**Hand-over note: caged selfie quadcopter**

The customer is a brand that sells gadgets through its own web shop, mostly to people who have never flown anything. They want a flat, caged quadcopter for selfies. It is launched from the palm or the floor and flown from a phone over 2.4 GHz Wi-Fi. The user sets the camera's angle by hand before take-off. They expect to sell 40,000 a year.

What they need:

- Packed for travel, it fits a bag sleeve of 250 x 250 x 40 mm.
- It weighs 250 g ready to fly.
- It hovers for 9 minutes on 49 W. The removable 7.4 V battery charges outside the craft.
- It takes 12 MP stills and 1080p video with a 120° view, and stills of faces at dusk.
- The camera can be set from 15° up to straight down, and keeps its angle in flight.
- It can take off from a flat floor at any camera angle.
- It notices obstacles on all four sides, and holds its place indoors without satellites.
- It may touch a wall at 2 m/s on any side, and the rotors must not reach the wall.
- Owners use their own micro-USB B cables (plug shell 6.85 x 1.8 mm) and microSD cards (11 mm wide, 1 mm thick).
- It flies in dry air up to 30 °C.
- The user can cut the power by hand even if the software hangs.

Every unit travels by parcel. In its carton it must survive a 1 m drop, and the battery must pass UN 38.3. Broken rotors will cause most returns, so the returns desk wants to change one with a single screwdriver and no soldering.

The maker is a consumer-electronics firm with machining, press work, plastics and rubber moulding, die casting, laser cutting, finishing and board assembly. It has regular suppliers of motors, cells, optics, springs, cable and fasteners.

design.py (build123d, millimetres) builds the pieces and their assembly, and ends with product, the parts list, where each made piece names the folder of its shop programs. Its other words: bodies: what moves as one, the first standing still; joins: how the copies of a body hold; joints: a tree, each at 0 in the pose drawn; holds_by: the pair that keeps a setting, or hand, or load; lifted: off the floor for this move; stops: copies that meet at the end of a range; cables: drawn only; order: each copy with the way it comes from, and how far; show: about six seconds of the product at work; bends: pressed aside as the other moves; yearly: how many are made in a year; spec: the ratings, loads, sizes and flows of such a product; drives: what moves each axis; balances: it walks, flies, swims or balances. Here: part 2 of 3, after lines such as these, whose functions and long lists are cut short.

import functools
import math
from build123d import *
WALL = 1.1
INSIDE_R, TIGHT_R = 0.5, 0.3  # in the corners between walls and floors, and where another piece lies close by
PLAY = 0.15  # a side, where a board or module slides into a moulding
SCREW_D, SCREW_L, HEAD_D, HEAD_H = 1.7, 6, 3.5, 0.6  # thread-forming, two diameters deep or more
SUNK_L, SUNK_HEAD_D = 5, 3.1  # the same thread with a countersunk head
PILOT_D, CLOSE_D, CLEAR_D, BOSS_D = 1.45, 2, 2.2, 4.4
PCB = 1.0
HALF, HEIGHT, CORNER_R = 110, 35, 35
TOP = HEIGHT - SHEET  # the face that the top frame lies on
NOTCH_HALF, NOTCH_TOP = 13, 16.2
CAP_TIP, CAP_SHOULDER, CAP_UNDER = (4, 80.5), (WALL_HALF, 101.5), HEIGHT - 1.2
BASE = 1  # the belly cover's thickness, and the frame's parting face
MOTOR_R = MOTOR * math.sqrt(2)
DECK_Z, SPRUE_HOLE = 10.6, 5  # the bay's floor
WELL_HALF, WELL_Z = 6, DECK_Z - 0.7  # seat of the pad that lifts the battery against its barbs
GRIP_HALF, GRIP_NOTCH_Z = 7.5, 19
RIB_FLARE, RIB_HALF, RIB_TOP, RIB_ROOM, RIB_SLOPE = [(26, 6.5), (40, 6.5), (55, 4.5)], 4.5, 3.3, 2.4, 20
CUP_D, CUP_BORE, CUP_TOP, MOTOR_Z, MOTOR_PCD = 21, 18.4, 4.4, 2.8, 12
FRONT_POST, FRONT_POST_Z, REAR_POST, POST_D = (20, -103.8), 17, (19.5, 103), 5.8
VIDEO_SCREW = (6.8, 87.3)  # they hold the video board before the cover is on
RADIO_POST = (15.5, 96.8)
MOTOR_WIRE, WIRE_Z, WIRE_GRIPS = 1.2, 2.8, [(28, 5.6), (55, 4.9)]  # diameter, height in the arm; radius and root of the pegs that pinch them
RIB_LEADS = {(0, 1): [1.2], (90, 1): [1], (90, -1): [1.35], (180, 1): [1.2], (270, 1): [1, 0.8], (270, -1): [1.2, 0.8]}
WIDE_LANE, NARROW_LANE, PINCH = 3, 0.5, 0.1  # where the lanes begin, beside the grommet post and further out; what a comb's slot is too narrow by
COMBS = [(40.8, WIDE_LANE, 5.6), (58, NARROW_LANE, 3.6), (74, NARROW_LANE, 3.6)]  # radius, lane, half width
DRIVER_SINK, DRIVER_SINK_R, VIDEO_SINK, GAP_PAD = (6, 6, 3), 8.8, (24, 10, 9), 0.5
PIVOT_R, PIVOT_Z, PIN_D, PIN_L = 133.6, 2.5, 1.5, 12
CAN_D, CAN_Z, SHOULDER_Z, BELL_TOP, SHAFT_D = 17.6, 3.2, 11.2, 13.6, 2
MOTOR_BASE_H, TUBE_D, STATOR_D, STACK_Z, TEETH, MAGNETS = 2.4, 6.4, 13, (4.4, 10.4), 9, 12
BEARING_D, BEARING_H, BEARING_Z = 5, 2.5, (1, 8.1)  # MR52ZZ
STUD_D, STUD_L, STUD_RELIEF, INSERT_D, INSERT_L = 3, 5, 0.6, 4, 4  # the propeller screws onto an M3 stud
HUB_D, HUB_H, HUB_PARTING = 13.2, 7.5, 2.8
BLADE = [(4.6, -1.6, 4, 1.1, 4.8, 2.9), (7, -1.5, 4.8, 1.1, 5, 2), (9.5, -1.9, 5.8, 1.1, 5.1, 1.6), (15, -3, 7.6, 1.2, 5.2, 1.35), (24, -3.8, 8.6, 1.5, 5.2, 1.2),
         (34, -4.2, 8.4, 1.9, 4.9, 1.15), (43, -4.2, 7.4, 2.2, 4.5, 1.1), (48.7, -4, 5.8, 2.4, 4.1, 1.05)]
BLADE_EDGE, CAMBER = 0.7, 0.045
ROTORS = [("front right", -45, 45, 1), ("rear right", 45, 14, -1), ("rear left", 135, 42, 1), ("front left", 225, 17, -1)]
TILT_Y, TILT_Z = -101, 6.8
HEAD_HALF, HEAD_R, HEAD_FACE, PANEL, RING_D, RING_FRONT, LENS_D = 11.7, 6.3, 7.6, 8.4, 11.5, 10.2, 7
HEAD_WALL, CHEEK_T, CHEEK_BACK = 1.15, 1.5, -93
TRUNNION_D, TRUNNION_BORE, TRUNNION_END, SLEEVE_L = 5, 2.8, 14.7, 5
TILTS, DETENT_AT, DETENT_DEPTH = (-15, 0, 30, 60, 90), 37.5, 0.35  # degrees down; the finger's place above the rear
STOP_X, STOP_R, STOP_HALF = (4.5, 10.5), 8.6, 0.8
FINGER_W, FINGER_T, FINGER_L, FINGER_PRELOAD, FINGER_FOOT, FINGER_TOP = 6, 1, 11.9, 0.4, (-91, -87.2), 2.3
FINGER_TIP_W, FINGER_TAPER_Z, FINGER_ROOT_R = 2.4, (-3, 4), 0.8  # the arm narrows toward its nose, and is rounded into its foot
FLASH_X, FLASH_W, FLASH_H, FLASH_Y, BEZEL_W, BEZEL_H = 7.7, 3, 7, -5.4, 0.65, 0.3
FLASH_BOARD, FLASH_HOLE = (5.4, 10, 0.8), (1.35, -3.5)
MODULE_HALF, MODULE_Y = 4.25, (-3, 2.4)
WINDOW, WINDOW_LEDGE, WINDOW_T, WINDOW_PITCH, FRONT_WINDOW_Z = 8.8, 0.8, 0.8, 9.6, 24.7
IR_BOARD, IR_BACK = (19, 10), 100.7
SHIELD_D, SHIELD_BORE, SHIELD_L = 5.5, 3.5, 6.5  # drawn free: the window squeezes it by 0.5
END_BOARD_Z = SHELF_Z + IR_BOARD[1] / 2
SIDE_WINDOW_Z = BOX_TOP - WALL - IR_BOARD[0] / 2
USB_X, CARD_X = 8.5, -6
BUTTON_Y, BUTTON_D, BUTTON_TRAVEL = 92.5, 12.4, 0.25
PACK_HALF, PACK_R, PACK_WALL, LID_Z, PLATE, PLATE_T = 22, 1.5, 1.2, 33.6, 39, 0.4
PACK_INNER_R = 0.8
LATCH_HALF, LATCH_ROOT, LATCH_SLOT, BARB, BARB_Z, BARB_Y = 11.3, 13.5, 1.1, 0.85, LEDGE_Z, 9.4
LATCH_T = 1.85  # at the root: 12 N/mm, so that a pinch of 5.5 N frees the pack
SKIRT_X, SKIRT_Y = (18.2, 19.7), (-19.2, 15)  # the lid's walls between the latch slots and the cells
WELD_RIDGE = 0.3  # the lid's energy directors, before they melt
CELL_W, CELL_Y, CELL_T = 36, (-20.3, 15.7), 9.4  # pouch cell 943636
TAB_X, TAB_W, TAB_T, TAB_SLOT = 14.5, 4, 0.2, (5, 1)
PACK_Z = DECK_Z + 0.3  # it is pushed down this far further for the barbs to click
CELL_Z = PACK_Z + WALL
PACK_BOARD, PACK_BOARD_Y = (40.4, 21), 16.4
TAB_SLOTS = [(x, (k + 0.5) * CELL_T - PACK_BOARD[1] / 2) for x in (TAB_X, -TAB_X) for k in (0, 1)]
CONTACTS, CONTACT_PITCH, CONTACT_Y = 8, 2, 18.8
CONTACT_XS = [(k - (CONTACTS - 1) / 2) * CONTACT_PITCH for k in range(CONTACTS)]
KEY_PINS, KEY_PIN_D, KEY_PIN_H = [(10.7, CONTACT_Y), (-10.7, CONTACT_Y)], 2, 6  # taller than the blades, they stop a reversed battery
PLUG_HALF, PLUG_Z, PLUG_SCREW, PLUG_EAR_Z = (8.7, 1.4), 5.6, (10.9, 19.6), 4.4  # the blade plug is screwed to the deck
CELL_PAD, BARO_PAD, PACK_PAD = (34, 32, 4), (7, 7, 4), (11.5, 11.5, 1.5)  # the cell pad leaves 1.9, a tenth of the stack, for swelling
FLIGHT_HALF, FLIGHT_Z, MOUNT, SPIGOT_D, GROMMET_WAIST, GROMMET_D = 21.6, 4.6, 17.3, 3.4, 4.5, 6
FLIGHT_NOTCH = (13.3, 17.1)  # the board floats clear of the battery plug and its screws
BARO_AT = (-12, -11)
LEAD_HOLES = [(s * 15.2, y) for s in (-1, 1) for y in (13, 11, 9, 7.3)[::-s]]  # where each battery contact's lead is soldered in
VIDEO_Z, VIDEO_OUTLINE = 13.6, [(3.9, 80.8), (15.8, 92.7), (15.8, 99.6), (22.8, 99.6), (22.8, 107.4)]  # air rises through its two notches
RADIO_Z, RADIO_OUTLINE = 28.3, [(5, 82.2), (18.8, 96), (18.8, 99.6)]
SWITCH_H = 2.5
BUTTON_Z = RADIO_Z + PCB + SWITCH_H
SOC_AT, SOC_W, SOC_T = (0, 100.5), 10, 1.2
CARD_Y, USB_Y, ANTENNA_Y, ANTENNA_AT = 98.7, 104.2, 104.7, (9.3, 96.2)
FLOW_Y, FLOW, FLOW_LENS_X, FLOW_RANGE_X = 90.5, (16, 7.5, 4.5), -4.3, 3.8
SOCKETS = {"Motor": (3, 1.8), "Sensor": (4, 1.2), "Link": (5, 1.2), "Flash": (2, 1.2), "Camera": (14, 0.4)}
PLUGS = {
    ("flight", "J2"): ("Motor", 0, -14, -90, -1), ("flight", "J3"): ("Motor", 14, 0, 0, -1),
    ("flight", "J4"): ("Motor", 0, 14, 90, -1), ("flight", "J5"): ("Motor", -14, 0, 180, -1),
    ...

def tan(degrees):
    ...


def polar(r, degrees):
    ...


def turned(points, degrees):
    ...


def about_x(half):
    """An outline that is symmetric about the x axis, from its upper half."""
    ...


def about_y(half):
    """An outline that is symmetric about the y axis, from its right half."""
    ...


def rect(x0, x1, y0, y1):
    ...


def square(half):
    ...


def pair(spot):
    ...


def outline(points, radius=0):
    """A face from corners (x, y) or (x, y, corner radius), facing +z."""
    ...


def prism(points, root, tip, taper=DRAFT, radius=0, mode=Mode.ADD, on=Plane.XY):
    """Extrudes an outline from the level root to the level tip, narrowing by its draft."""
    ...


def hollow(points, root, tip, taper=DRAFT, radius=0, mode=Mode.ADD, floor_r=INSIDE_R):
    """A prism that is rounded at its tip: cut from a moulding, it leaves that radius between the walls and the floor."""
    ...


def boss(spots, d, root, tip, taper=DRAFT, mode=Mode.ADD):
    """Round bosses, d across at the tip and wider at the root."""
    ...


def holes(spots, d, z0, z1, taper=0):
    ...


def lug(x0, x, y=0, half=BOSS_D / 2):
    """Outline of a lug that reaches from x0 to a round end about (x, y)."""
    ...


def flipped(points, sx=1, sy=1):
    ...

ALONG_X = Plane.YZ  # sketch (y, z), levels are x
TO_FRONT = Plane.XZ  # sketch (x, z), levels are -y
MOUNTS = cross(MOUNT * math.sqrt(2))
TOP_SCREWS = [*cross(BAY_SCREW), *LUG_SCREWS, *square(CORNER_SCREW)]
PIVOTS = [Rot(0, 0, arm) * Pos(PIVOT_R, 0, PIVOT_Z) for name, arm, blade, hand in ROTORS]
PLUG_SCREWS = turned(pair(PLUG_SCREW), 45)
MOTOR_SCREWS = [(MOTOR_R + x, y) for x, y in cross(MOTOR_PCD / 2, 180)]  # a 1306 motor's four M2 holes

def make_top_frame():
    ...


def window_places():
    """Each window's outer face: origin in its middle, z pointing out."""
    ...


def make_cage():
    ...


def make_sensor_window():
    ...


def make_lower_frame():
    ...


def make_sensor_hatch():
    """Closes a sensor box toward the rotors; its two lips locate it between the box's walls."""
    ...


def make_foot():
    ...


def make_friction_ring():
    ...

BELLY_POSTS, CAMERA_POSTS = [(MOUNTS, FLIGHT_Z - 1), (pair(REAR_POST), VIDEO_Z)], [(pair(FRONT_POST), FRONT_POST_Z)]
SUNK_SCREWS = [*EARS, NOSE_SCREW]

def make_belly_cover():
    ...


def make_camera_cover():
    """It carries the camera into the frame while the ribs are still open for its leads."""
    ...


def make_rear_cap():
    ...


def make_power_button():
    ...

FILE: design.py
# ================================================================ Propeller
def camber_point(row, t):
    """A point (y, z) on a blade section's mean line: t is 0 at the trailing edge and 1 at the leading edge."""
    x, y0, y1, z0, z1, thick = row
    return y0 + (y1 - y0) * t, z0 + (z1 - z0) * t + 4 * CAMBER * (y1 - y0) * t * (1 - t)


def blade_section(row):
    steps = (0, 0.2, 0.4, 0.6, 0.8, 0.92, 1)
    fullness = (0, 0.65, 0.95, 1, 0.85, 0.5, 0)
    half = [(BLADE_EDGE + (row[5] - BLADE_EDGE) * f) / 2 for f in fullness]
    upper, lower = ([Vector(row[0], y, z + s * h) for (y, z), h in zip((camber_point(row, t) for t in steps), half)] for s in (1, -1))
    tail, nose = ((upper[k] + lower[k]) / 2 + Vector(0, s * 0.25, s * 0.04) for k, s in ((0, -1), (-1, 1)))
    return Face(Wire([Edge.make_spline(upper), Edge.make_three_point_arc(upper[-1], nose, lower[-1]), Edge.make_spline(lower[::-1]), Edge.make_three_point_arc(lower[0], tail, upper[0])]))


@functools.cache
def make_propeller_ccw():
    with BuildPart() as blade:
        loft([blade_section(row) for row in BLADE])
    with BuildPart() as propeller:
        with BuildSketch(Plane.XZ):
            r = HUB_D / 2
            add(outline([(0, 0), (r - 0.05, 0), (r, HUB_PARTING), (r - 0.15, HUB_H, 0.7), (0, HUB_H)]))
        revolve(axis=Axis.Z)
        with PolarLocations(0, 3):
            add(blade.part)
        # Cored from below, with a rib from each blade's root to the boss for the heat-set insert
        holes([(0, 0)], HUB_D - 2.7, 0, HUB_H - 1.2, 1)
        boss([(0, 0)], 2 * INSERT_D, HUB_H - 1.2, 0)
        for way in (15, 135, 255):
            prism(turned(rect(0, r - 0.8, -0.7, 0.7), way), HUB_H - 1.2, 0)
        holes([(0, 0)], INSERT_D - 0.08, 0, HUB_H - 1.2)
    return propeller.part


def make_propeller_insert():
    with BuildPart() as insert:  # M3 x 4, drawn without its knurl, which melts 0.2 into the hub all round
        boss([(0, 0)], INSERT_D, 0, -INSERT_L, 0)
        holes([(0, 0)], STUD_D, 0, -INSERT_L)
    return insert.part


def make_propeller_cw():
    with BuildPart() as propeller:
        add(make_propeller_ccw())
        mirror(about=Plane.XZ, mode=Mode.REPLACE)
    return propeller.part


# ================================================================ Motor, bought
MOTOR_HOLES = [(x - MOTOR_R, y) for x, y in MOTOR_SCREWS]
TUBE_TOP = BEARING_Z[1] + BEARING_H


def make_motor_base():
    with BuildPart() as base:
        with BuildSketch():
            Circle(CAN_D / 2)
            with PolarLocations(6.2, 4, start_angle=45):
                SlotOverall(4.4, 2.4, rotation=90, mode=Mode.SUBTRACT)
        extrude(amount=MOTOR_BASE_H)
        with BuildSketch(Plane.XY.offset(MOTOR_BASE_H)):  # four air gaps under the can
            with PolarLocations(CAN_D / 2, 4, start_angle=45):
                Rectangle(3.6, 8)
        extrude(amount=-0.7, mode=Mode.SUBTRACT)
        boss([(0, 0)], TUBE_D, MOTOR_BASE_H, TUBE_TOP, 0)
        holes([(0, 0)], BEARING_D - 0.8, 0, TUBE_TOP)
        holes([(0, 0)], BEARING_D, 0, BEARING_Z[0] + BEARING_H)
        holes([(0, 0)], BEARING_D, BEARING_Z[1], TUBE_TOP)
        holes(MOTOR_HOLES, 2, 0, MOTOR_BASE_H)
    return base.part


def make_motor_stator():
    with BuildPart() as stator:
        with BuildSketch(Plane.XY.offset(STACK_Z[0])):
            Circle(STATOR_D / 2)
            Circle(STATOR_D / 2 - 0.6, mode=Mode.SUBTRACT)
            with PolarLocations(STATOR_D / 2, TEETH, start_angle=180 / TEETH):
                Rectangle(2, 0.9, mode=Mode.SUBTRACT)
            with PolarLocations(4.8, TEETH):
                Rectangle(2.6, 1)
            Circle(TUBE_D / 2 + 0.6)
            Circle(TUBE_D / 2, mode=Mode.SUBTRACT)
        extrude(amount=STACK_Z[1] - STACK_Z[0])
    return stator.part


def make_motor_winding():
    with BuildPart() as coil:
        prism(rect(-1.25, 1.25, STACK_Z[0] - 0.8, STACK_Z[1] + 0.8), 3.9, 5.7, 0, 0.9, on=ALONG_X)
        prism(rect(-0.5, 0.5, *STACK_Z), 3.9, 5.7, 0, mode=Mode.SUBTRACT, on=ALONG_X)
    with BuildPart() as winding:
        with BuildSketch(Plane.XY.offset(STACK_Z[0] - 1.1)):  # the wires from coil to coil
            Circle(4.9)
            Circle(4.2, mode=Mode.SUBTRACT)
        extrude(amount=0.5)
        with PolarLocations(0, TEETH):
            add(coil.part)
    return winding.part


def make_motor_bearing():
    with BuildPart() as bearing:
        boss([(0, 0)], BEARING_D, 0, BEARING_H, 0)
        for z in (0, BEARING_H - 0.15):  # the shields lie below the rings' faces
            holes([(0, 0)], BEARING_D - 0.9, z, z + 0.15)
        boss([(0, 0)], SHAFT_D + 0.8, 0, BEARING_H, 0)
        holes([(0, 0)], SHAFT_D, 0, BEARING_H)
    return bearing.part


def make_motor_bell():
    r, top, shaft, stud = CAN_D / 2, HUB_D / 2, SHAFT_D / 2, STUD_D / 2
    with BuildPart() as bell:
        with BuildSketch(Plane.XZ):
            add(outline([(0, 0.2), (shaft, 0.2), (shaft, 0.55), (0.75, 0.55), (0.75, BEARING_Z[0]), (shaft, BEARING_Z[0]), (shaft, TUBE_TOP), (1.4, TUBE_TOP), (2.2, BELL_TOP - 1.3), (top - 0.4, BELL_TOP - 1.3),
                         (r - 0.7, SHOULDER_Z), (r - 0.7, CAN_Z), (r, CAN_Z), (r, SHOULDER_Z + 1), (top + 0.6, BELL_TOP), (stud - 0.35, BELL_TOP),
                         (stud - 0.35, BELL_TOP + STUD_RELIEF), (stud, BELL_TOP + STUD_RELIEF), (stud, BELL_TOP + STUD_L - 0.3), (stud - 0.3, BELL_TOP + STUD_L), (0, BELL_TOP + STUD_L)]))
        revolve(axis=Axis.Z)
        with BuildSketch(Plane.XY.offset(SHOULDER_Z - 0.4)):  # six vents in the shoulder
            Circle(r + 1)
            Circle(top + 0.3, mode=Mode.SUBTRACT)
            with PolarLocations(r, 6):
                Rectangle(8, 1.6, mode=Mode.SUBTRACT)
        extrude(amount=3, mode=Mode.SUBTRACT)
        with BuildSketch(Plane.XY.offset(STACK_Z[0] - 0.2)):  # twelve magnets
            with PolarLocations(r - 1.3, MAGNETS):
                Rectangle(1.4, 2.9)
        extrude(amount=STACK_Z[1] - STACK_Z[0] + 0.2)
    return bell.part


def make_motor_clip():
    with BuildPart() as clip:  # DIN 6799, 1.5
        with BuildSketch():
            Circle(2)
            Circle(0.75, mode=Mode.SUBTRACT)
            add(outline(about_x([(0, 0.62), (2.5, 1)])), mode=Mode.SUBTRACT)
        extrude(amount=0.4)
    return clip.part


# ================================================================ Camera head, about its axis, lens toward -y
def trunnions(side):
    """Half of each trunnion, with its thrust collar; side is +1 for the front shell."""
    for s in (1, -1):
        for d, x in ((TRUNNION_D + 2, NOTCH_HALF - 0.15), (TRUNNION_D, TRUNNION_END)):
            with BuildSketch(ALONG_X.offset(s * (HEAD_HALF - 0.5))) as half:
                Circle(d / 2)
                split(bisect_by=Plane.YZ, keep=Keep.BOTTOM if side > 0 else Keep.TOP)
            extrude(half.sketch, amount=x - HEAD_HALF + 0.5, dir=(s, 0, 0))
    Cylinder(TRUNNION_BORE / 2, 2 * TRUNNION_END, rotation=(0, 90, 0), mode=Mode.SUBTRACT)


def make_camera_front():
    inside = HEAD_FACE - HEAD_WALL
    with BuildPart() as shell:
        prism(rect(-HEAD_HALF, HEAD_HALF, -HEAD_R, HEAD_R), 0, HEAD_FACE, radius=1, on=TO_FRONT)
        loft([TO_FRONT.offset(level) * outline(rect(-x, x, -z, z), 0.8) for level, x, z in ((HEAD_FACE, 10.4, 5.6), (PANEL, 10, 4.3))])
        with BuildSketch(Plane.XY):
            r = RING_D / 2
            add(outline([(0, -inside), (r, -inside), (r - 0.05, -RING_FRONT + 0.5), (r - 0.6, -RING_FRONT), (LENS_D / 2 + 0.6, -RING_FRONT), (LENS_D / 2, -RING_FRONT + 0.5), (0, -RING_FRONT + 0.5)]))
        revolve(axis=Axis.Y)
        prism(rect(HEAD_WALL - HEAD_HALF, HEAD_HALF - HEAD_WALL, HEAD_WALL - HEAD_R, HEAD_R - HEAD_WALL), 0, inside, radius=0.4, mode=Mode.SUBTRACT, on=TO_FRONT)
        trunnions(1)
        for sx in (1, -1):
            for sz in (1, -1):  # seats of the module and the flash boards
                prism(flipped(rect(2.7, 4, 3, HEAD_R - 0.5), sx, sz), inside, -MODULE_Y[0], on=TO_FRONT)
                prism(flipped(rect(2.7, 4, MODULE_HALF + 0.1, HEAD_R - 0.5), sx, sz), -MODULE_Y[0], 0.5, 0, on=TO_FRONT)
                prism(flipped(rect(FLASH_X - 2, FLASH_X + 2, 4.5, HEAD_R - 0.5), sx, sz), inside, -FLASH_Y, 0, on=TO_FRONT)
            x = sx * FLASH_X
            prism(rect(x - FLASH_W / 2 - BEZEL_W, x + FLASH_W / 2 + BEZEL_W, -FLASH_H / 2 - BEZEL_W, FLASH_H / 2 + BEZEL_W), PANEL, PANEL + BEZEL_H, 0, 0.6, on=TO_FRONT)
            prism(rect(x - FLASH_W / 2 - 0.1, x + FLASH_W / 2 + 0.1, -FLASH_H / 2 - 0.1, FLASH_H / 2 + 0.1), PANEL + BEZEL_H, PANEL - 1, 0, 0.3, Mode.SUBTRACT, TO_FRONT)
            prism(rect(x - FLASH_W / 2 + 0.4, x + FLASH_W / 2 - 0.4, -FLASH_H / 2 + 0.5, FLASH_H / 2 - 0.5), PANEL, inside, 0, 0.3, Mode.SUBTRACT, TO_FRONT)
        with Locations((0, -inside, 0)):
            Cylinder(LENS_D / 2 + 0.1, 10, rotation=(90, 0, 0), mode=Mode.SUBTRACT)
    return shell.part


def make_camera_back():
    inner = HEAD_R - 1.3
    with BuildPart() as room:
        Cylinder(inner, 2 * HEAD_HALF, rotation=(0, 90, 0))
        prism(rect(HEAD_WALL - HEAD_HALF, HEAD_HALF - HEAD_WALL, -HEAD_R, HEAD_R), 0, -HEAD_R, mode=Mode.INTERSECT, on=TO_FRONT)
    with BuildPart() as shell:
        Cylinder(HEAD_R, 2 * HEAD_HALF + 2, rotation=(0, 90, 0))
        prism(rect(-HEAD_HALF, HEAD_HALF, -HEAD_R - 1, HEAD_R + 1), 0, -HEAD_R - 1, mode=Mode.INTERSECT, on=TO_FRONT)
        prism(rect(*STOP_X, -STOP_HALF, STOP_HALF), -inner, -STOP_R, 0, on=TO_FRONT)
        add(room.part, mode=Mode.SUBTRACT)
        trunnions(-1)
        x, z = HEAD_HALF - HEAD_WALL - 0.1, HEAD_R - HEAD_WALL - 0.1
        for sx, sz in square(1):  # pegs that locate it in the front's corners
            prism(flipped([(x - 1.4, z - 1.4), (x, z - 1.4), (x, z, 0.5), (x - 1.4, z)], sx, sz), 0, 1.2, 0, on=TO_FRONT)
            prism(flipped(rect(x - 1.4, x + 0.3, z - 1.4, z), sx, sz), 0, -3.4, 0, on=TO_FRONT)
        for s in (1, -1):
            with BuildSketch(ALONG_X.offset(s * 3.2)):  # ribs behind the module
                Circle(inner + 0.3)
                split(bisect_by=Plane.YZ.offset(MODULE_Y[1] + PLAY))
            extrude(amount=0.65, both=True)
        for tilt in TILTS:  # one notch for each angle
            root = HEAD_R - DETENT_DEPTH
            prism(turned([(root, 0), (root + 1, tan(55)), (root + 1, -tan(55))], DETENT_AT - tilt), -FINGER_W / 2 - 0.3, FINGER_W / 2 + 0.3, 0, mode=Mode.SUBTRACT, on=ALONG_X)
    return shell.part


def make_flash_cover():
    with BuildPart() as cover:
        prism(rect(-FLASH_W / 2, FLASH_W / 2, -FLASH_H / 2, FLASH_H / 2), 0, 1.1, 0, 0.3)
        chamfer(cover.edges().group_by(Axis.Z)[-1], 0.15)
    return cover.part


def finger_points():
    """The detent finger's arm and nose (y, z), about the camera's axis; drawn free, it presses into a notch with 0.7 N."""
    nose, under = HEAD_R - DETENT_DEPTH - FINGER_PRELOAD, HEAD_R + 0.5
    flank = (under - nose) * tan(50)
    return turned([(under, -FINGER_L), (under, -flank), (nose, 0), (under, flank), (under + FINGER_T, flank), (under + FINGER_T, -FINGER_L)], DETENT_AT)


def make_detent_finger():
    with BuildPart() as finger:
        with BuildSketch(ALONG_X):
            add(outline(finger_points()))
            add(outline(rect(FINGER_FOOT[0] - TILT_Y, FINGER_FOOT[1] - TILT_Y, BASE - TILT_Z, FINGER_TOP - TILT_Z), 0.3))
        extrude(amount=FINGER_W / 2, both=True)
        top = FINGER_TOP - TILT_Z
        toe, front, back, heel = finger.edges().filter_by(Axis.X).filter_by_position(Axis.Z, top - 0.01, top + 0.01).sort_by(Axis.Y)
        fillet(front, FINGER_ROOT_R)
        fillet(back, TIGHT_R)
        low, high = FINGER_TAPER_Z
        taper = [(FINGER_W / 2, -TILT_Z), (FINGER_W / 2, low), (FINGER_TIP_W / 2, high), (FINGER_TIP_W / 2, STOP_R)]
        prism(about_y(taper), 0, TILT_Y - FINGER_FOOT[1], 0, mode=Mode.INTERSECT, on=TO_FRONT)
    return finger.part


def make_camera_module():
    with BuildPart() as module:
        prism(square(MODULE_HALF), -MODULE_Y[1], -MODULE_Y[0], 0, 0.4, on=TO_FRONT)
        with BuildSketch(Plane.XY):
            with BuildLine():
                front = -RING_FRONT + 0.6
                Polyline((0, front - 0.5), (0, MODULE_Y[0]), (LENS_D / 2, MODULE_Y[0]), (LENS_D / 2, front), (2.4, front), (2.4, front + 0.2))
                TangentArc((0, front - 0.5), (2.4, front + 0.2), tangent=(1, 0))
            make_face()
        revolve(axis=Axis.Y)
    return module.part


# ================================================================ Battery, x through its two grips
def make_battery_case():
    inner, foot = PACK_HALF - PACK_WALL, LATCH_HALF + LATCH_SLOT
    with BuildPart() as case:
        prism(square(PACK_HALF), PACK_Z, LID_Z, 0, PACK_R)
        chamfer(case.edges().group_by(Axis.Z)[0], 0.5)
        hollow(square(inner), LID_Z, CELL_Z, radius=PACK_INNER_R, mode=Mode.SUBTRACT)
        for s in (1, -1):
            side, end = Plane((0, 0, 0), (0, s, 0), (s, 0, 0)), Plane((0, 0, 0), (-s, 0, 0), (0, s, 0))
            # Latch arm between two slots, with its ribbed grip and two barbs
            prism(rect(-foot, foot, LID_Z - 0.3, LID_Z), PACK_HALF, inner - 0.5, 0, mode=Mode.SUBTRACT, on=side)
            prism(flipped(rect(inner, PACK_HALF, -GRIP_HALF, GRIP_HALF), s), LID_Z - 0.3, HEIGHT, 0)
            root = PACK_HALF - LATCH_T
            swell = [(root, CELL_Z, INSIDE_R), (root - 1, CELL_Z), (inner + 0.2, CELL_Z - 0.5), (inner + 0.2, LID_Z - 0.5), (inner, LID_Z - 0.5)]
            prism(flipped(swell, s), 0.3 - LATCH_HALF, LATCH_HALF - 0.3, 0, on=Plane.XZ)
            for k in range(5):
                z = HEIGHT - 2.1 * k
                prism(flipped([(PACK_HALF, z), (PACK_HALF + 0.9, z - 0.3), (PACK_HALF + 0.9, z - 1.2), (PACK_HALF, z - 1.5)], s), -GRIP_HALF, GRIP_HALF, 0, on=Plane.XZ)
            for k in (1, -1):
                prism(flipped(rect(LATCH_HALF, foot, LATCH_ROOT, LID_Z), k), PACK_HALF, inner - 0.5, 0, mode=Mode.SUBTRACT, on=side)
                prism(flipped(rect(SKIRT_X[1], inner + 0.4, foot + 0.4, foot + 1.7), s, k), CELL_Z, LID_Z - 0.3)  # it closes on the lid's skirt
                barb = [(PACK_HALF, BARB_Z), (PACK_HALF + BARB, BARB_Z), (PACK_HALF + BARB, BARB_Z - 0.5), (PACK_HALF, BARB_Z - 2.5)]
                prism(flipped(barb, s), k * BARB_Y, k * LATCH_HALF, 0, on=Plane.XZ)
                prism(flipped(rect(foot + 1.3, inner - 1, 17, 30.5), k), PACK_HALF, PACK_HALF - 0.3, 0, 1, Mode.SUBTRACT, side)
            for x in (-13.2, 0, 13.2):  # three panels sunk into each plain side
                prism(rect(x - 5.5, x + 5.5, 17, 30.5), PACK_HALF, PACK_HALF - 0.3, 0, 1, Mode.SUBTRACT, end)
            for y in (PACK_BOARD_Y - PLAY - 0.85, PACK_BOARD_Y + PCB + PLAY):  # slot for the pack board
                prism(flipped(rect(PACK_BOARD[0] / 2 - 0.9, inner + 0.4, y, y + 0.85), s), CELL_Z, CELL_Z + 8)
        prism(rect(-8.3, 8.3, CONTACT_Y - 1, CONTACT_Y + 1), PACK_Z, CELL_Z, 0, 0.4, Mode.SUBTRACT)
        holes(KEY_PINS, KEY_PIN_D + 0.7, PACK_Z, CELL_Z + INSIDE_R)
    return case.part


def make_battery_lid():
    inner = PACK_HALF - PACK_WALL
    with BuildPart() as lid:
        prism(square(PACK_HALF), LID_Z, HEIGHT, 0, PACK_R)
        chamfer(lid.edges().group_by(Axis.Z)[-1], 0.3)
        prism(square(PLATE / 2 + 0.1), HEIGHT, HEIGHT - PLATE_T, 0, 0.9, Mode.SUBTRACT)
        for s in (1, -1):
            prism(flipped(rect(PLATE / 2, PACK_HALF, -GRIP_HALF - 0.3, GRIP_HALF + 0.3), s), LID_Z, HEIGHT, 0, mode=Mode.SUBTRACT)
            # Tongues that locate it for welding
            prism(flipped(rect(-inner + 0.7, inner - 0.7, inner - 1.2, inner - 0.1), sy=s), LID_Z, LID_Z - 1.2, 0)
            prism(flipped(rect(*SKIRT_X, *SKIRT_Y), s), LID_Z, CELL_Z + 0.3, 0.52)
        # Ribs that bear on the pack board's edge and take the plug's push
        edge, face = CELL_Z + PACK_BOARD[1], PACK_BOARD_Y + PCB + PLAY
        rib = [(PACK_BOARD_Y - 0.5, LID_Z), (PACK_BOARD_Y - 0.5, edge), (face, edge), (face + 0.3, LID_Z - 1.2), (inner - 1, LID_Z - 1.2), (inner - 1, LID_Z)]
        for x in (-12, -4, 4, 12):
            prism(rib, x - 0.5, x + 0.5, 0, on=ALONG_X)
    return lid.part


def battery_lid_moulding():
    """The lid before welding: over each plain wall of the case an energy director, and beside it the trap that its melt fills"""
    y, end = PACK_HALF - PACK_WALL / 2, PACK_HALF - PACK_R
    with BuildPart() as lid:
        add(make_battery_lid())
        for s in (1, -1):
            prism(flipped([(y - WELD_RIDGE, LID_Z), (y + WELD_RIDGE, LID_Z), (y, LID_Z - WELD_RIDGE)], s), -end, end, 0, on=ALONG_X)
            prism(flipped(rect(y - 2 * WELD_RIDGE, y - WELD_RIDGE, LID_Z, LID_Z + WELD_RIDGE), s), -end, end, 0, mode=Mode.SUBTRACT, on=ALONG_X)
    return lid.part


def make_lid_plate():
    with BuildPart() as plate:
        prism(square(PLATE / 2), 0, PLATE_T, 0, 0.8)
    return plate.part


def make_cell():
    with BuildPart() as cell:
        prism(rect(-CELL_W / 2, CELL_W / 2, -CELL_T / 2, CELL_T / 2), -CELL_Y[0], -CELL_Y[1], 0, 1.5, on=TO_FRONT)
        fillet(cell.edges().group_by(Axis.Y)[0], 0.8)  # the pouch's fold
        for x in (-TAB_X, TAB_X):  # the tabs pass through plated slots, and are soldered on the pack board's open face
            prism(rect(x - TAB_W / 2, x + TAB_W / 2, CELL_Y[1], PACK_BOARD_Y + PCB + 1.2), TAB_SLOT[1] / 2 - TAB_T, TAB_SLOT[1] / 2, 0)
    return cell.part


def foam_pad(w, d, t):
    with BuildPart() as pad:
        prism(rect(-w / 2, w / 2, -d / 2, d / 2), 0, t, 0, 1)
    return pad.part


def make_cell_pad():
    return foam_pad(*CELL_PAD)


def make_barometer_pad():
    return foam_pad(*BARO_PAD)


def make_battery_pad():
    return foam_pad(*PACK_PAD)


def make_battery_plug():
    (x, y), top, ear = PLUG_HALF, DECK_Z - 0.1, (PLUG_SCREW[0], PLUG_SCREW[1] - CONTACT_Y)
    with BuildPart() as plug:
        prism(rect(-x, x, -y, y), PLUG_Z, top, 0, 0.3)
        chamfer(plug.edges().group_by(Axis.Z)[-1], 0.2)
        for s in (1, -1):
            prism(lug(s * (x - 2.5), s * ear[0], ear[1], 1.9), PLUG_EAR_Z, PLUG_Z, 0)
        holes(pair(ear), CLOSE_D, PLUG_EAR_Z, PLUG_Z)
        holes(pair(ear), CLOSE_D, PLUG_EAR_Z, PLUG_EAR_Z + (SUNK_HEAD_D - CLOSE_D) / 2, 45)
        for x in CONTACT_XS:
            prism(about_y([(0.6, top), (0.6, top + 5.1), (0.3, top + 5.6)]), x - 0.25, x + 0.25, 0, on=ALONG_X)
    return plug.part


def make_battery_socket():
    with BuildPart() as socket:
        prism(rect(-9, 9, -1.4, 1.4), 0, 6.5, 0, 0.3)
        chamfer(socket.edges().group_by(Axis.Z)[0], 0.2)
        for x in CONTACT_XS:  # each way is wider than its blade, but for the waist of its sprung fork
            way = [(0.7, 0), (0.5, 0.5), (0.5, 1.2), (0.25, 1.8), (0.25, 2.6), (0.5, 3.2), (0.5, 5)]
            prism([(x + dx, z) for dx, z in about_y(way)], -0.9, 0.9, 0, mode=Mode.SUBTRACT, on=TO_FRONT)
    return socket.part


# ================================================================ Bare boards
def board_shapes():
    """Each board's corners, corner radius, thickness, and mounting holes with their diameter."""
    centred = lambda w, h: rect(-w / 2, w / 2, -h / 2, h / 2)
    flight = about_y([(FLIGHT_HALF, -FLIGHT_HALF, 3), (FLIGHT_HALF, FLIGHT_HALF, 3), (FLIGHT_NOTCH[0], FLIGHT_HALF), FLIGHT_NOTCH])
    return {
        "flight": (flight, 1, PCB, square(MOUNT), GROMMET_WAIST),
        "video": (about_y(VIDEO_OUTLINE), 1, PCB, pair(REAR_POST) + pair(VIDEO_SCREW), CLOSE_D),
        "radio": (about_y(RADIO_OUTLINE), 1, PCB, pair(RADIO_POST), CLOSE_D),
        "infrared": (centred(*IR_BOARD), 0.5, PCB, [], 0),
        "flash": (centred(*FLASH_BOARD[:2]), 0.5, FLASH_BOARD[2], [], 0),
        "pack": (centred(*PACK_BOARD), 0.5, PCB, [], 0),
    }


def bare_board(name):
    corners, radius, thickness, spots, d = board_shapes()[name]
    with BuildPart() as board:
        prism(corners, 0, thickness, 0, radius)
        if spots:
            holes(spots, d, 0, thickness)
    return board.part


def make_flight_board():
    return bare_board("flight")


def make_video_board():
    return bare_board("video")


def make_radio_board():
    return bare_board("radio")


def make_infrared_board():
    return bare_board("infrared")


def make_flash_board():
    return bare_board("flash")


def make_pack_board():
    with BuildPart() as board:
        add(bare_board("pack"))
        with BuildSketch(), Locations(*TAB_SLOTS):
            SlotOverall(*TAB_SLOT)
        extrude(amount=PCB, mode=Mode.SUBTRACT)
    return board.part


# ================================================================ Bought parts
def socket_half(kind):
    ways, pitch = SOCKETS[kind]
    return (ways - 1) * pitch / 2 + (1.5 if pitch > 1 else 1)


def plug_outline(kind, play=0):
    """The plug's body, its lead toward +x, with the key on one side."""
    half = socket_half(kind) - 0.7 + play
    return [(-1.3 - play, -half), (2.5, -half), (2.5, half), (0.3 + play, half), (0.3 + play, half + 0.3), (-0.5 - play, half + 0.3), (-0.5 - play, half), (-1.3 - play, half)]


@functools.cache
def make_socket(kind):
    with BuildPart() as socket:
        prism(rect(-2, 2.5, -socket_half(kind), socket_half(kind)), 0, 1.55, 0)
        prism(plug_outline(kind), 0.3, 1.55, 0, mode=Mode.SUBTRACT)
    return socket.part


@functools.cache
def make_plug(kind):
    with BuildPart() as plug:
        prism(plug_outline(kind), 0.3, 1.65, 0)
    return plug.part


def make_usb_socket():
    with BuildPart() as socket:  # micro-USB B, narrow side up, mouth toward +y
        prism(about_y([(3.75, 0), (3.75, 1.4), (2.7, 2.45)]), 1.65, -3.3, 0, 0.3, on=TO_FRONT)
        prism(about_y([(3.45, 0.3), (3.45, 1.3), (2.6, 2.15)]), 0.2, -3.3, 0, 0.2, Mode.SUBTRACT, TO_FRONT)
        prism(rect(-2.5, 2.5, 0.55, 1.15), 0.2, -2.5, 0, on=TO_FRONT)
    return socket.part


def make_card_socket():
    with BuildPart() as socket:  # microSD, push-push, mouth toward +y
        prism(rect(-6.9, 6.9, -7.9, 7.9), 0, 1.7, 0)
        prism(rect(-5.6, 5.6, -6, 7.9), 0.4, 1.4, 0, mode=Mode.SUBTRACT)
    return socket.part


def make_video_processor():
    with BuildPart() as chip:
        prism(square(SOC_W / 2), 0, SOC_T, 0)
    return chip.part


def finned_sink(w, d, h, fins, pad=0):
    """Fins along y, on a base that lies pad above the chip."""
    fin = 0.8 if h > 4 else 0.6
    pitch = (w - fin) / (fins - 1)
    with BuildPart() as sink:
        prism(rect(-w / 2, w / 2, -d / 2, d / 2), pad, pad + h, 0)
        with BuildSketch(Plane.XY.offset(pad + 1.5 * fin)), GridLocations(pitch, 0, fins - 1, 1):
            Rectangle(pitch - fin, d)
        extrude(amount=h, mode=Mode.SUBTRACT)
        if pad:
            prism(square(d / 2), 0, pad, 0)
    return sink.part


def make_heat_sink():
    return finned_sink(*VIDEO_SINK, 11, GAP_PAD)


def make_driver_sink():
    return finned_sink(*DRIVER_SINK, 4)


def make_flow_module():
    with BuildPart() as module:
        prism(rect(-FLOW[0] / 2, FLOW[0] / 2, -FLOW[1] / 2, FLOW[1] / 2), 0, FLOW[2], 0, 0.5)
        boss([(FLOW_LENS_X, 0)], 5, 0, -0.6, 0)
        prism(rect(FLOW_RANGE_X - 3, FLOW_RANGE_X + 3, -1.7, 1.7), 0, -0.6, 0, 0.7)
    return module.part

def make_antenna():
    with BuildPart() as antenna:
        prism(rect(-14, 14, -2.2, 2.2), 0, -0.3, 0, 0.5)
    return antenna.part


def make_switch_body():
    with BuildPart() as switch:
        prism(rect(-2.1, 2.1, -1.6, 1.6), 0, 1.8, 0)
        holes([(0, 0)], 2.1, 1.4, 1.8)
        holes([(0, 0)], 2.7, 1 - BUTTON_TRAVEL, 1.4)
    return switch.part


def make_switch_plunger():
    with BuildPart() as plunger:
        boss([(0, 0)], 2.6, 1, 1.4, 0)
        boss([(0, 0)], 2, 1.4, SWITCH_H, 0)
    return plunger.part


def make_emitter_shield():
    """It seals on the board and on the window, so that no light passes inside from emitter to receiver."""
    with BuildPart() as shield:
        boss([(0, 0)], SHIELD_D, 0, SHIELD_L, 0)
        holes([(0, 0)], SHIELD_BORE, 0, SHIELD_L)
    return shield.part


def make_cable_sleeve():
    """It lines each trunnion. The finished leads are laid in through its slit and glued, so their twisting doesn't reach the solder."""
    with BuildPart() as sleeve:
        boss([(0, 0)], TRUNNION_BORE, 0, SLEEVE_L, 0)
        holes([(0, 0)], 2, 0, SLEEVE_L)
        prism(rect(-0.3, 0.3, 0, TRUNNION_BORE), 0, SLEEVE_L, 0, mode=Mode.SUBTRACT)
    return sleeve.part


def make_grommet():
    with BuildPart() as grommet:
        boss([(0, 0)], GROMMET_WAIST, 0, PCB, 0)
        for z in (-1, PCB):
            boss([(0, 0)], GROMMET_D, z, z + 1, 0)
        holes([(0, 0)], SPIGOT_D, -1, PCB + 1)
    return grommet.part


def make_frame_screw():
    with BuildPart() as screw:
        with BuildSketch(Plane.XZ):
            r = SCREW_D / 2
            add(outline([(0, -SCREW_L), (r - 0.3, -SCREW_L), (r, -SCREW_L + 0.4), (r, 0), (HEAD_D / 2, 0), (HEAD_D / 2, HEAD_H, 0.3), (0, HEAD_H)]))
        revolve(axis=Axis.Z)
        for way in (0, 90):  # cross recess
            prism(turned(rect(-1, 1, -0.2, 0.2), way), HEAD_H, 0.1, 0, mode=Mode.SUBTRACT)
    return screw.part


def make_cover_screw():
    with BuildPart() as screw:
        with BuildSketch(Plane.XZ):
            r, head = SCREW_D / 2, SUNK_HEAD_D / 2
            add(outline([(0, -SUNK_L), (r - 0.3, -SUNK_L), (r, -SUNK_L + 0.4), (r, r - head), (head, 0), (0, 0)]))
        revolve(axis=Axis.Z)
        for way in (0, 90):  # cross recess
            prism(turned(rect(-0.9, 0.9, -0.2, 0.2), way), 0, -0.5, 0, mode=Mode.SUBTRACT)
    return screw.part


def make_motor_screw():
    with BuildPart() as screw:  # countersunk M2 x 5
        boss([(0, 0)], 2, -1.24, -5, 0)
        boss([(0, 0)], 2, 0, -1.24, 45)
        for way in (0, 90):  # the frame screws' cross recess
            prism(turned(rect(-1, 1, -0.2, 0.2), way), 0, -0.5, 0, mode=Mode.SUBTRACT)
    return screw.part


def make_foot_pin():
    with BuildPart() as pin:  # ISO 8752, drawn free: it springs against the frame's holes
        boss([(0, 0)], PIN_D + 0.2, 0, PIN_L, 0)
        chamfer(pin.edges().filter_by(GeomType.CIRCLE), 0.15)
        holes([(0, 0)], PIN_D - 0.4, 0, PIN_L)
        prism(rect(0, PIN_D, -0.35, 0.35), 0, PIN_L, 0, mode=Mode.SUBTRACT)
    return pin.part


# ================================================================ Places
UPSIDE_DOWN = Rot(180, 0, 0)
BAY = Rot(0, 0, 45)
CAMERA = Pos(0, TILT_Y, TILT_Z)
MOTORS = [Rot(0, 0, arm) * Pos(MOTOR_R, 0, MOTOR_Z) for name, arm, blade, hand in ROTORS]
BELLS = [Pos(*polar(MOTOR_R, arm), MOTOR_Z) * Rot(0, 0, blade) for name, arm, blade, hand in ROTORS]
BOARDS = {
    "flight": [BAY * Pos(0, 0, FLIGHT_Z)],
    "video": [Pos(0, 0, VIDEO_Z)],
    "radio": [Pos(0, 0, RADIO_Z)],
    "infrared": [Plane((0, s * IR_BACK, END_BOARD_Z), (-s, 0, 0), (0, s, 0)).location for s in (-1, 1)]  # front, rear
    + [Plane((s * IR_BACK, 0, SIDE_WINDOW_Z), (0, 0, 1), (s, 0, 0)).location for s in (1, -1)],  # right, left
    "flash": [CAMERA * Plane((s * FLASH_X, FLASH_Y + FLASH_BOARD[2], 0), (1, 0, 0), (0, -1, 0)).location for s in (1, -1)],
    "pack": [BAY * Plane((0, PACK_BOARD_Y, CELL_Z + PACK_BOARD[1] / 2), (-1, 0, 0), (0, 1, 0)).location],
}
# Every socket: (board, its copy, reference) to (kind, place)
CONNECTORS = {(board, k, ref): (kind, place * Pos(x, y, PCB * (side > 0)) * Rot(0, 0, way) * Rot(0 if side > 0 else 180, 0, 0))
              for (board, ref), (kind, x, y, way, side) in PLUGS.items() for k, place in enumerate(BOARDS[board])}


def connectors(kind, make):
    return [place * make(kind) for which, place in CONNECTORS.values() if which == kind]


if __name__ == "__main__":
    window, foot, pin, screw, motor_screw = make_sensor_window(), make_foot(), make_foot_pin(), make_frame_screw(), make_motor_screw()
    base, stator, winding, bearing, bell, clip = make_motor_base(), make_motor_stator(), make_motor_winding(), make_motor_bearing(), make_motor_bell(), make_motor_clip()
    ccw, cw, cell, grommet, shield = make_propeller_ccw(), make_propeller_cw(), make_cell(), make_grommet(), make_emitter_shield()
    hatch, infrared_board, flash_board, flash_cover = make_sensor_hatch(), make_infrared_board(), make_flash_board(), make_flash_cover()
    insert, cover_screw, ring, driver_sink = make_propeller_insert(), make_cover_screw(), make_friction_ring(), make_driver_sink()
    switch = Pos(0, BUTTON_Y, RADIO_Z + PCB)
    assembly = Compound(children=[
        Location() * make_lower_frame(),  # Lower frame-1
        Location() * make_cage(),  # Cage-1
        Pos(0, 0, TOP) * make_top_frame(),  # Top frame-1
        Location() * make_belly_cover(),  # Belly cover-1
        Location() * make_camera_cover(),  # Camera cover-1
        Location() * make_rear_cap(),  # Rear cap-1
        Pos(0, BUTTON_Y, BUTTON_Z) * make_power_button(),  # Power button-1
        *[Rot(0, 0, way) * hatch for way in (0, 180)],  # Sensor hatch
        *[place.location * window for place in window_places()],  # Sensor window
        *[place * foot for place in PIVOTS],  # Foot
        *[place * Pos(0, PIN_L / 2) * Rot(90, 0, 0) * pin for place in PIVOTS],  # Foot pin
        *[place * Rot(90, 0, 0) * ring for place in PIVOTS],  # Friction ring
        *[place * base for place in MOTORS],  # Motor base
        *[place * stator for place in MOTORS],  # Motor stator
        *[place * winding for place in MOTORS],  # Motor winding
        *[place * Pos(0, 0, z) * bearing for place in MOTORS for z in BEARING_Z],  # Motor bearing
        *[place * bell for place in BELLS[0::2]],  # Motor bell CCW
        *[place * bell for place in BELLS[1::2]],  # Motor bell CW
        *[place * Pos(0, 0, BEARING_Z[0] - 0.42) * clip for place in BELLS],  # Motor clip
        *[place * Pos(0, 0, BELL_TOP) * ccw for place in BELLS[0::2]],  # Propeller CCW
        *[place * Pos(0, 0, BELL_TOP) * cw for place in BELLS[1::2]],  # Propeller CW
        *[place * Pos(0, 0, BELL_TOP) * UPSIDE_DOWN * insert for place in BELLS[0::2]],  # Insert CCW
        *[place * Pos(0, 0, BELL_TOP) * UPSIDE_DOWN * insert for place in BELLS[1::2]],  # Insert CW
        *[place * Pos(*hole, -MOTOR_Z) * UPSIDE_DOWN * motor_screw for place in MOTORS for hole in MOTOR_HOLES],  # Motor screw
        CAMERA * make_camera_front(),  # Camera front-1
        CAMERA * make_camera_back(),  # Camera back-1
        CAMERA * make_camera_module(),  # Camera module-1
        *[place * flash_board for place in BOARDS["flash"]],  # Flash board
        *[CAMERA * Pos(s * FLASH_X, 1 - PANEL) * Rot(90, 0, 0) * flash_cover for s in (1, -1)],  # Flash cover
        *[CAMERA * Pos(s * TRUNNION_END, 0) * Rot(0, -90 * s, 0) * make_cable_sleeve() for s in (1, -1)],  # Cable sleeve
        CAMERA * make_detent_finger(),  # Detent finger-1
        BAY * make_battery_case(),  # Battery case-1
        BAY * make_battery_lid(),  # Battery lid-1
        BAY * Pos(0, 0, HEIGHT - PLATE_T) * make_lid_plate(),  # Lid plate-1
        *[BAY * Pos(0, 0, CELL_Z + (k + 0.5) * CELL_T) * Rot(0, 180 * k, 0) * cell for k in (0, 1)],  # Cell
        BAY * Pos(0, -2.5, CELL_Z + 2 * CELL_T) * make_cell_pad(),  # Cell pad-1
        BOARDS["pack"][0] * make_pack_board(),  # Pack board-1
        BAY * Pos(0, CONTACT_Y, CELL_Z) * make_battery_socket(),  # Battery socket-1
        BOARDS["flight"][0] * make_flight_board(),  # Flight board-1
        *[BOARDS["flight"][0] * Rot(0, 0, way) * Pos(0, DRIVER_SINK_R) * UPSIDE_DOWN * driver_sink for way in (0, 90, 180, 270)],  # Driver sink
        BAY * Pos(0, CONTACT_Y) * make_battery_plug(),  # Battery plug-1
        BAY * Pos(0, 0, WELL_Z) * make_battery_pad(),  # Battery pad-1
        BOARDS["flight"][0] * Pos(*BARO_AT, PCB + 0.9) * make_barometer_pad(),  # Barometer pad-1
        *[Pos(*spot, FLIGHT_Z) * grommet for spot in MOUNTS],  # Grommet
        BOARDS["video"][0] * make_video_board(),  # Video board-1
        Pos(USB_X, USB_Y, VIDEO_Z + PCB) * make_usb_socket(),  # USB socket-1
        Pos(CARD_X, CARD_Y, VIDEO_Z + PCB) * make_card_socket(),  # Card socket-1
        Pos(*SOC_AT, VIDEO_Z) * UPSIDE_DOWN * make_video_processor(),  # Video processor-1
        Pos(*SOC_AT, VIDEO_Z - SOC_T) * UPSIDE_DOWN * make_heat_sink(),  # Heat sink-1
        Pos(0, FLOW_Y, BASE) * make_flow_module(),  # Flow module-1
        BOARDS["radio"][0] * make_radio_board(),  # Radio board-1
        switch * make_switch_body(),  # Power switch-1
        switch * make_switch_plunger(),  # Switch plunger-1
        Pos(0, ANTENNA_Y, CAP_UNDER) * make_antenna(),  # Antenna-1
        *[place * infrared_board for place in BOARDS["infrared"]],  # Infrared board
        *[place * Pos(-WINDOW_PITCH / 2, 0, PCB) * shield for place in BOARDS["infrared"]],  # Emitter shield
        *connectors("Motor", make_socket),  # Motor socket
        *connectors("Motor", make_plug),  # Motor plug
        *connectors("Sensor", make_socket),  # Sensor socket
        *connectors("Sensor", make_plug),  # Sensor plug
        *connectors("Link", make_socket),  # Link socket
        *connectors("Link", make_plug),  # Link plug
        *connectors("Flash", make_socket),  # Flash socket
        *connectors("Flash", make_plug),  # Flash plug
        *connectors("Camera", make_socket),  # Camera socket
        *connectors("Camera", make_plug),  # Camera plug
        *[Pos(*spot, HEIGHT) * screw for spot in TOP_SCREWS],  # Frame screw
        *[Pos(*spot, top - 1) * UPSIDE_DOWN * screw for spots, top in BELLY_POSTS + CAMERA_POSTS for spot in spots],  # Frame screw
        *[Pos(*spot, RADIO_Z + PCB) * screw for spot in pair(RADIO_POST)],  # Frame screw
        *[Pos(*spot, VIDEO_Z) * UPSIDE_DOWN * screw for spot in pair(VIDEO_SCREW)],  # Frame screw
        *[Pos(*spot) * UPSIDE_DOWN * cover_screw for spot in SUNK_SCREWS],  # Cover screw
        *[Pos(*spot, PLUG_EAR_Z) * UPSIDE_DOWN * cover_screw for spot in PLUG_SCREWS],  # Cover screw
    ])


# ================================================================ Cables
def lead(d, finish, corners, radius=0, bodies=()):
    """A cable along straight runs between corners, which are rounded; bodies names those that its first points move with."""
    corners, radius = [Vector(c) for c in corners], radius or 3.3 * d
    ways = [(b - a).normalized() for a, b in zip(corners, corners[1:])]
    points = [(corners[0], ways[0])]
    for corner, a, b in zip(corners[1:], ways, ways[1:]):
        reach = max(radius * tan(a.get_angle(b) / 2), 0.4)
        points += [(corner - a * reach, a), (corner + b * reach, b)]
    points.append((corners[-1], ways[-1]))
    points = [p for p, before in zip(points, [None] + points) if not before or (p[0] - before[0]).length > 0.3]
    names = [*bodies, *["frame"] * len(points)]
    return {"d": d, "finish": finish, "through": [[name, [round(v, 2) for v in p], [round(v, 3) for v in way]] for name, (p, way) in zip(names, points)]}


def loom(d, colours, corners, radius=3.2, bodies=(), spread=0):
    """One wire of each colour, laid up side by side round the same run; they start spread from its middle."""
    corners = [Vector(c) for c in corners]
    ways = [(b - a).normalized() for a, b in zip(corners, corners[1:])]
    for k, colour in enumerate(colours):
        offset = (d / 2 / polar(1, 180 / len(colours))[1] * Plane((0, 0, 0), z_dir=ways[0]).x_dir).rotate(Axis((0, 0, 0), ways[0]), 360 * (k + 0.5) / len(colours))
        run = [corners[0] + offset.normalized() * max(spread, offset.length)]
        for corner, a, b in zip(corners[1:], ways, ways[1:]):
            run.append(corner + offset - a * (offset.dot(b) / (1 + a.dot(b))))
            offset -= (a + b) * (offset.dot(b) / (1 + a.dot(b)))
        yield lead(d, f"{colour} rubber", [*run, corners[-1] + offset], radius, bodies)


def at(place, *point):
    return (place * Pos(*point)).position


def leaving(board, k, ref, run, across=0):
    """The first two corners of a lead: at its plug, and run further out."""
    place = CONNECTORS[board, k, ref][1]
    return [at(place, 2.5, across, 1), at(place, 2.5 + run, across, 1)]


def entering(*plug):
    return leaving(*plug)[::-1]


CHANNEL = (BASE + RIB_ROOM) / 2  # height of the leads in the cross ribs
TWO_WIRES, FOUR_WIRES, FIVE_WIRES = ("red", "black"), ("red", "black", "yellow", "white"), ("red", "black", "yellow", "white", "blue")


def rib_run(way, lane):
    """Outward through a cross rib, in the lane-th place from its middle: round the grommet post and the sight hole, and through the combs."""
    side = 1 if lane > 0 else -1
    *inner, width = RIB_LEADS[way, side][:abs(lane)]
    wide, narrow = (side * (start + sum(inner) + width / 2) for start in (WIDE_LANE, NARROW_LANE))
    return [(x, y, CHANNEL) for x, y in turned([(21.5, wide), (COMBS[0][0] + 0.7, wide), (55, narrow), (78.5, narrow)], way)]


def battery_wires():
    """From the plug on the deck to the floating flight board; each bends twice, so that it passes on no shaking."""
    top, high = FLIGHT_Z + PCB, DECK_Z - WALL - 0.95
    for x, (hole_x, y), colour in zip(CONTACT_XS, LEAD_HOLES, ["red"] * 3 + ["white", "blue"] + ["black"] * 3):
        d, z = (MOTOR_WIRE, high) if abs(x) > CONTACT_PITCH else (0.6, high - 0.5)
        run = [(x, CONTACT_Y - PLUG_HALF[1], z), (x, y, z), (hole_x - math.copysign((z - top) * tan(20), x), y, z), (hole_x, y, top)]
        yield lead(d, f"{colour} rubber", [at(BAY, *corner) for corner in run], 3.1 * d)


def motor_wires():
    for k, (name, arm, blade, hand) in enumerate(ROTORS):
        place = Rot(0, 0, arm)
        for n, colour in ((-1, "black"), (0, "red"), (1, "yellow")):
            start = leaving("flight", 0, f"J{k + 2}", 1.2, -n * SOCKETS["Motor"][1])
            run = [at(place, r, n * MOTOR_WIRE, z) for r, z in ((22, WIRE_Z), (57, WIRE_Z), (63, 3.4), (MOTOR_R - CAN_D / 2, 3.4))]
            yield lead(MOTOR_WIRE, f"{colour} rubber", [*start, *run])


def signal_leads():
    behind = IR_BACK - 1
    infrared = [leaving("infrared", k, "J1", 1)[0] for k in range(4)]
    for k, ref, way, s in ((2, "J6", 0, 1), (3, "J7", 180, -1)):
        yield from loom(0.5, FOUR_WIRES, [*leaving("flight", 0, ref, 1.5), *rib_run(way, 1), (s * 88, 0, CHANNEL), (s * behind, 0, CHANNEL), infrared[k]])
    # The front and rear infrared boards, the radio board and the flow module are plugged outside the frame: each lead has a loop for it
    loop = [(-2.9, -82.3, CHANNEL), (-5.5, -86, 6), (-6, -88, 17.5), (7, -88, 17.5), (8, -94, 17.5), (-2.5, -94, 16.2)]
    yield from loom(0.5, FOUR_WIRES, [*leaving("flight", 0, "J8", 1.5), *rib_run(270, -1), *loop, (-2.5, -behind, 16.2), (-2.5, -behind, END_BOARD_Z), infrared[0]], 2)
    loop = [(6, behind, END_BOARD_Z), (10.5, 96.8, 24), (10.5, 96.8, 20.2), (2.4, 98, 20.2), (2.4, PLUGS["video", "J5"][2], VIDEO_Z + PCB + 1)]
    yield from loom(0.5, FOUR_WIRES, [infrared[1], *loop, leaving("video", 0, "J5", 1)[0]], 1.8)
    loop = [(6.5, 88.7, 26.5), (6.5, 94, 23.3), (-2, 93.5, 23), (0, 89.6, 21)]
    yield from loom(0.5, FIVE_WIRES, [*leaving("radio", 0, "J1", 4.8), *loop, *entering("video", 0, "J4", 2.4)], 2)
    loop = [(10, 89, 8), (14.2, 94.5, 8), (14.2, 104, 8), (14.2, 104, BASE + 2.2), (14.2, 95, BASE + 2.2), (11, 91.5, BASE + 2.2), (FLOW[0] / 2, 91.5, BASE + 2.2)]
    yield from loom(0.5, FOUR_WIRES, [*leaving("video", 0, "J3", 2.5), *loop], 2)
    rise = [(1.2, 82.8, CHANNEL), (1.2, 84.5, 7.2), (0, 89.6, 7.2)]
    yield from loom(0.5, FIVE_WIRES, [*leaving("flight", 0, "J10", 1.5), *rib_run(90, -1), *rise, *entering("video", 0, "J1", 2.3)], 2)
    x, y, z = *ANTENNA_AT, RADIO_Z + PCB + 1.4
    yield lead(0.8, "grey rubber", [(x, y, z), (x, ANTENNA_Y, z), (-2, ANTENNA_Y, z), (-8, ANTENNA_Y, CAP_UNDER - 0.7), (-12, ANTENNA_Y, CAP_UNDER - 0.7)])
    # The camera's leads leave along its axis, where tilting only twists them
    for s in (1, -1):
        pads = at(CAMERA, s * FLASH_X, FLASH_Y + FLASH_BOARD[2], FLASH_HOLE[1])
        z = TILT_Z - 0.52
        head = [pads, pads + Vector(0, 2, 0), (s * 8.2, TILT_Y, z), (s * 12, TILT_Y, z), (s * 18.2, TILT_Y, z)]
        pod_run = [(s * 18.2, -95.5, 4), (s * 5.2, -83.3, CHANNEL + 0.1), (s * 2.6, -80.2, CHANNEL)]
        yield from loom(0.4, TWO_WIRES, [*head, *pod_run, *rib_run(270, 2 * s)[::-1], (s * 1.8, -8.8, CHANNEL), *entering("flight", 0, "J9", 1.5, -s * 0.6)], 1.4, ["camera"] * 6, FLASH_HOLE[0])
    z = TILT_Z + 0.45
    head = [(MODULE_HALF, TILT_Y, z), (12, TILT_Y, z), (19.5, TILT_Y, z), (19.5, -96, z), (6, -86, 5), (2.5, -82, CHANNEL)]
    rear = [(-1, 82.8, CHANNEL), (-4, 85, 7.5), *entering("video", 0, "J2", 3.5)]
    yield lead(1, "black rubber", [*head, *rib_run(270, 1)[::-1], (0.4, -12, CHANNEL), (-0.4, 12, CHANNEL), *rib_run(90, 1), *rear], 3, ["camera"] * 2)


def copies(name, *numbers):
    return [f"{name}-{n}" for n in numbers]


def made(folder, material, finish, **more):
    return {"folder": folder, "material": material, "finish": finish, **more}


def bought(name, material, finish, grams, **more):
    return {"bought": name, "material": material, "finish": finish, "grams": grams, **more}


def put(names, way, travel):
    return {"put": [names] if isinstance(names, str) else names, "from": [round(v, 3) for v in way], "travel": travel}


UP, DOWN, FRONT, BACK = (0, 0, 1), (0, 0, -1), (0, -1, 0), (0, 1, 0)
FOUR, TONGUE_SCREWS = (1, 2, 3, 4), (1, 5, 9, 13)
HANDED = ["CCW-1", "CW-1", "CCW-2", "CW-2"]  # each rotor's copy of the pieces that come in two hands
STUD_THREAD = {"male": True, "d": STUD_D, "pitch": 0.5, "from": [0, 0, BELL_TOP + STUD_RELIEF], "to": [0, 0, BELL_TOP + STUD_L]}
BLACK, NYLON = "#1c1e22 plastic", "PA6-GF30"
OUTRUNNER = "brushless outrunner motor 1306, 3100 rpm/V, 7.4 V 29 W, 9N12P, M3 stud"
TACT = "tactile switch 4.2 x 3.2 x 2.5, 4 N, 12 V 50 mA"
CONNECTOR_NAMES = {"Motor": "wire-to-board connector, 3 ways, 1.8 pitch, 5 A, keyed", "Sensor": "wire-to-board connector Pico-EZmate, 4 ways, 1.2 pitch, 2 A, keyed",
                   "Link": "wire-to-board connector Pico-EZmate, 5 ways, 1.2 pitch, 2 A, keyed", "Flash": "wire-to-board connector Pico-EZmate, 2 ways, 1.2 pitch, 2 A, keyed",
                   "Camera": "micro-coaxial connector, 14 ways, 0.4 pitch, keyed"}
BATTERY_CONNECTOR = "blade battery connector, 8 contacts, 2.0 pitch, 7 A a contact"


def connector_name(key, half):
    kind = CONNECTORS[key][0]
    return f"{kind} {half}-{[k for k, v in CONNECTORS.items() if v[0] == kind].index(key) + 1}"


def on_board(board, k=0):
    return [key for key in CONNECTORS if key[:2] == (board, k)]


def mount_connectors(board, k, half, sides=(1, -1)):
    return [put(connector_name(key, half), outward(CONNECTORS[key][1], 0, 0, 1), 3) for key in on_board(board, k) if PLUGS[board, key[2]][4] in sides]


def outward(place, *way):
    return at(place, *way) - place.position


def fit_infrared(n, way):
    shield = put(f"Emitter shield-{n}", outward(BOARDS["infrared"][n - 1], 0, 0, 1), 7)
    steps = [{"put": [f"Infrared board-{n}"]}, *mount_connectors("infrared", n - 1, "socket"), shield, *mount_connectors("infrared", n - 1, "plug")]
    return [{"group": f"infrared {n}", "steps": steps}, put(f"@infrared {n}", way, 26)]


ORDER = [
    {"put": ["Lower frame-1"]},
    *[step for n in FOUR for step in ({"group": f"foot {n}", "steps": [{"put": [f"Foot-{n}"]}, put(f"Friction ring-{n}", DOWN, 4)]}, put(f"@foot {n}", DOWN, 6))],
    *[put(f"Foot pin-{n}", outward(place, 0, 1, 0), 13) for n, place in zip(FOUR, PIVOTS)],
    # Each motor's plug drops through its cup's floor ahead of it
    *[put([f"Motor {part}-{n}" for part in ("base", "stator", "winding", "clip")] + [f"Motor bell {copy}"] + copies("Motor bearing", 2 * n - 1, 2 * n), UP, 35) for n, copy in zip(FOUR, HANDED)],
    put(copies("Motor screw", *(n for n in range(1, 17) if n not in TONGUE_SCREWS)), DOWN, 8),
    # The frame lies on its back until the belly cover is screwed on
    put("Barometer pad-1", DOWN, 12),
    {"group": "flight board", "steps": [{"put": ["Flight board-1"]}, *mount_connectors("flight", 0, "socket"), put(copies("Driver sink", *FOUR), DOWN, 5), put(copies("Grommet", *FOUR), UP, 5)]},
    put("Battery plug-1", DOWN, 12), put("@flight board", DOWN, 12),  # the plug hangs on the board by its leads
    put(copies("Cover screw", 6, 7), DOWN, 12),
    {"group": "video board", "steps": [{"put": ["Video board-1"]}, put(["USB socket-1", "Card socket-1"], UP, 5), put("Video processor-1", DOWN, 5), *mount_connectors("video", 0, "socket"), put("Heat sink-1", DOWN, 5),
                                       *mount_connectors("video", 0, "plug", [1])]},
    put("@video board", DOWN, 22),
    put(copies("Frame screw", 24, 25), DOWN, 22),
    *fit_infrared(3, DOWN), *fit_infrared(4, DOWN),
    {"group": "camera head", "steps": [{"put": ["Camera front-1"]}, put(copies("Flash cover", 1, 2), FRONT, 4), put(copies("Flash board", 1, 2), BACK, 8), put("Camera module-1", BACK, 14), put(copies("Cable sleeve", 1, 2), BACK, 4), put("Camera back-1", BACK, 8)]},
    # The head rolls into its seats from the front, under the finger's nose, which then keeps it there
    {"group": "camera", "steps": [{"put": ["Camera cover-1"]}, put("Detent finger-1", UP, 12), {"put": ["@camera head"], "path": [[0, -0.2, 0.9], [0, -0.6, 0.9], [0, -1.4, 0.9], [0, -8, 12]]}]},
    put("@camera", DOWN, 20),
    put(copies("Frame screw", 20, 21), DOWN, 25),
    # Every lead is pressed into its pegs or combs, and plugged, in the open
    *mount_connectors("flight", 0, "plug"), *mount_connectors("video", 0, "plug", [-1]),
    {"group": "belly", "steps": [{"put": ["Belly cover-1"]}, put("Flow module-1", UP, 6)]},
    put("@belly", DOWN, 20),
    put(copies("Frame screw", *range(14, 20)) + copies("Motor screw", *TONGUE_SCREWS) + copies("Cover screw", *range(1, 6)), DOWN, 25),
    # From here on it stands upright
    *fit_infrared(1, UP), *fit_infrared(2, UP),
    put("Sensor hatch-1", (-1, 0, 0), 4), put("Sensor hatch-2", (1, 0, 0), 4),
    put("Battery pad-1", UP, 26),
    {"group": "radio board", "steps": [{"put": ["Radio board-1"]}, put(["Power switch-1", "Switch plunger-1"], UP, 5), *mount_connectors("radio", 0, "socket"), *mount_connectors("radio", 0, "plug")]},
    put("@radio board", UP, 10),
